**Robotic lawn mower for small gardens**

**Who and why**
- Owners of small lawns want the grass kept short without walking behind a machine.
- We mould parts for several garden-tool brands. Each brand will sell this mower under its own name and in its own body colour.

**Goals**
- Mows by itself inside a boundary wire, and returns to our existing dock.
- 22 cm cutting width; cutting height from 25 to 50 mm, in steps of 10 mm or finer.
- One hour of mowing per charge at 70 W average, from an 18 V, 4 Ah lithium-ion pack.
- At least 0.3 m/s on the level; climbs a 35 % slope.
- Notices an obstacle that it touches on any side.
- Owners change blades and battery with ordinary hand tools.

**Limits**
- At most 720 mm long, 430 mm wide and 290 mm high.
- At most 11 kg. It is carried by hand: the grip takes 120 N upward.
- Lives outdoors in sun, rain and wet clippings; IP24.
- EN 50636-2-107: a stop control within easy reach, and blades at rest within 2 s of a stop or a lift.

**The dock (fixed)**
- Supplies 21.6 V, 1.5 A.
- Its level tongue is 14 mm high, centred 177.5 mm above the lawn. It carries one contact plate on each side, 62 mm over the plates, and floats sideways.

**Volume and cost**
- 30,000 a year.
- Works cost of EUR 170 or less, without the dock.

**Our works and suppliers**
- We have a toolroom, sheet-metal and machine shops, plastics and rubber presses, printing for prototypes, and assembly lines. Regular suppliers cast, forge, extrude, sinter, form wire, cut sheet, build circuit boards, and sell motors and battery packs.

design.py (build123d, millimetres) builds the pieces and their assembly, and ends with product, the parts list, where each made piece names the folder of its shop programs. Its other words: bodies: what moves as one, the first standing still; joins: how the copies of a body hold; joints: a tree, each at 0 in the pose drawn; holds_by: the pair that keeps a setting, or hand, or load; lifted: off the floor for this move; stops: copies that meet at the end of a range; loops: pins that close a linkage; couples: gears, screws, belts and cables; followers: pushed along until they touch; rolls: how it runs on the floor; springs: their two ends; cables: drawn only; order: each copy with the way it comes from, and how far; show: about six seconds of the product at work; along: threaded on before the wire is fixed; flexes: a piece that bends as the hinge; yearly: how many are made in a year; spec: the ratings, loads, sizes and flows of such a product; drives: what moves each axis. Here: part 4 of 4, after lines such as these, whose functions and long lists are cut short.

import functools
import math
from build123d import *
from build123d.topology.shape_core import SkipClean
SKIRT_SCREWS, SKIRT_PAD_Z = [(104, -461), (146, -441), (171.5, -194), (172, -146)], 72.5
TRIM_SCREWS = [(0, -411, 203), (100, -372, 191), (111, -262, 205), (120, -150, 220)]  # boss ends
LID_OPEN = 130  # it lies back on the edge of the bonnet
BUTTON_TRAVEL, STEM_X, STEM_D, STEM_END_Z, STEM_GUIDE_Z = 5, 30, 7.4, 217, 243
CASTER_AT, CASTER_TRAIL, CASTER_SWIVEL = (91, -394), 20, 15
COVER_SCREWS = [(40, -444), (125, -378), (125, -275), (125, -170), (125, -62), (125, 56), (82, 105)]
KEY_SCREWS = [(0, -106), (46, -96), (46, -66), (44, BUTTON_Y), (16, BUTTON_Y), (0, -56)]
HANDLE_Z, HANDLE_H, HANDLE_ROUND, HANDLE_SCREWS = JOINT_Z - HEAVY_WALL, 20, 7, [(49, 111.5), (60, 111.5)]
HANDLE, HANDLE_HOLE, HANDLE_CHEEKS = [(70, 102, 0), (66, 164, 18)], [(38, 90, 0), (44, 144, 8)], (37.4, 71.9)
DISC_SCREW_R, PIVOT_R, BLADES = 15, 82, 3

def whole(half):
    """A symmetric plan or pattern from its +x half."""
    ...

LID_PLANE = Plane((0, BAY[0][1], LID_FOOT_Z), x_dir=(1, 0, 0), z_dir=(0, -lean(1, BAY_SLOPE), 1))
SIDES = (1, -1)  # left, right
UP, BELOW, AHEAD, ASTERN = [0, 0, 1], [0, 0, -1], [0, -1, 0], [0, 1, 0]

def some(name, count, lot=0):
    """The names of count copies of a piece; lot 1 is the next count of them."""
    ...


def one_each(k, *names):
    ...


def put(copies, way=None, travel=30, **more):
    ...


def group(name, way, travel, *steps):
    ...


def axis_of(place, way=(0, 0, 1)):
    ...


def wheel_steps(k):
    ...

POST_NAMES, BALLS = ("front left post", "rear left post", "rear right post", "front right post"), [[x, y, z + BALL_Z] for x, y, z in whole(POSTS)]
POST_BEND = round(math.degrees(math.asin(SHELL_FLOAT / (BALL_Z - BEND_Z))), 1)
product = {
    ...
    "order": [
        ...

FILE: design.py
        *({"group": f"post head {k + 1}", "steps": [put(f"Post head-{k + 1}"), put(f"Head insert-{k + 1}", BELOW)]} for k in range(4)),
        {"group": "keypad board", "steps": [put("Keypad board-1"), put("Bay socket-2", BELOW)]},
        *group(
            "cover", UP, 120,
            put("Cover-1"),
            put([*some("Seat insert", 4), *some("Catch magnet", 2)], UP),
            put(some("Stop spring", 2), UP),
            put("Stop button-1", UP, 40),
            put(some("Stop magnet", 2), BELOW, 90),
            put(some("Button screw", 2), BELOW, 100),
            put(["Keypad-1", *some("Stem boot", 2)], BELOW, 100),
            put("@keypad board", BELOW, 90),
            put(some("Keypad screw", len(whole(KEY_SCREWS))), BELOW, 90),
            put(["Charge socket-1", "Vent-1"], UP),
            put(["Socket nut-1", "Vent nut-1"], BELOW),
            *(put(one_each(k, "Buffer foot", "Buffer rubber", "Buffer top"), UP) for k in range(4)),
            *(put(f"@post head {k + 1}", UP) for k in range(4))),
        put(some("Cover screw", len(whole(COVER_SCREWS))), UP),
        put("Dial-1", UP),
        *group("lid", UP, 40, put("Lid-1"), put(some("Lid magnet", 2), axis_of(LID_PLANE.location, BELOW))),
        *(put(f"Hinge pin-{k + 1}", [s, 0, 0], 15) for k, s in enumerate(SIDES)),
        put("Handle-1", BELOW),
        put(some("Handle screw", 4), UP),
        *group("battery", BELOW, 80, put("Battery-1"), put("Battery plug-1", [-1, 0, 0], 12)),
        *group("hatch", BELOW, 30, put("Battery hatch-1"), put(["Hatch gasket-1", "Battery pad-1"], UP)),
        put(some("Hatch screw", 6), BELOW),
        *wheel_steps(0), *wheel_steps(1),
        {"group": "port", "steps": [put("Port-1"), *(put(some(name, 2), ASTERN, 60) for name in ("Charging contact", "Ring terminal", "Contact screw"))]},
        put("Charge plug-1", UP),  # it hangs on the port's cable, and is screwed in while the finished shell stands beside the chassis

        *group(
            "shell", UP, 230,
            put("Shell-1"),
            put("Trim-1", UP, 60),
            put(some("Trim screw", len(whole(TRIM_SCREWS))), BELOW, 170),
            put("@port", AHEAD, 110),
            put("Cable clip-1", BELOW, 140),
            put(some("Port screw", 2), BELOW, 140),
            put("Bump magnet-1", BELOW, 110),
            put(some("Post socket", 4), BELOW, 150),
            put(some("Socket screw", 8), BELOW, 160),
            put("Skirt-1", BELOW, 60),
            put(some("Skirt screw", 2 * len(SKIRT_SCREWS)), BELOW)),
        put("Shield-1", BELOW, 60),
        put(some("Shield screw", 4), BELOW, 40),
        *group("disc", BELOW, 30, put("Disc-1"), put(some("Disc insert", BLADES), BELOW), put(some("Blade", BLADES), BELOW), put(some("Blade screw", BLADES), BELOW)),
        put(some("Disc screw", BLADES), BELOW),
    ],
    "show": [
        {"move": {"lid": LID_OPEN}, "seconds": 0.8},
        {"move": {"dial": -150}, "seconds": 0.8},
        {"move": {"dial": 37.5}, "seconds": 0.8},
        {"move": {"lid": 0, "left fork.turn": -CASTER_SWIVEL, "right fork.turn": -CASTER_SWIVEL}, "seconds": 0.6},
        {"move": {"roll": 600, "cutter": -3600}, "seconds": 2.4, "steady": True},
        {"move": {POST_NAMES[0]: POST_BEND}, "seconds": 0.2},
        {"move": {"roll": 450, POST_NAMES[0]: 0, "cutter": -4680}, "seconds": 0.8},
        {"move": {"stop": BUTTON_TRAVEL}, "seconds": 0.3},
        {"move": {"stop": 0}, "seconds": 0.3},
    ],
    "spec": {"grams": 9500, "volts": 18, "watts": 70, "ip": 24, "run_hours": 1, "loads": [{"on": "Handle-1", "newtons": 120, "way": UP, "at": [0, HANDLE[1][1] - 10, HANDLE_Z - HANDLE_H]}]},
}
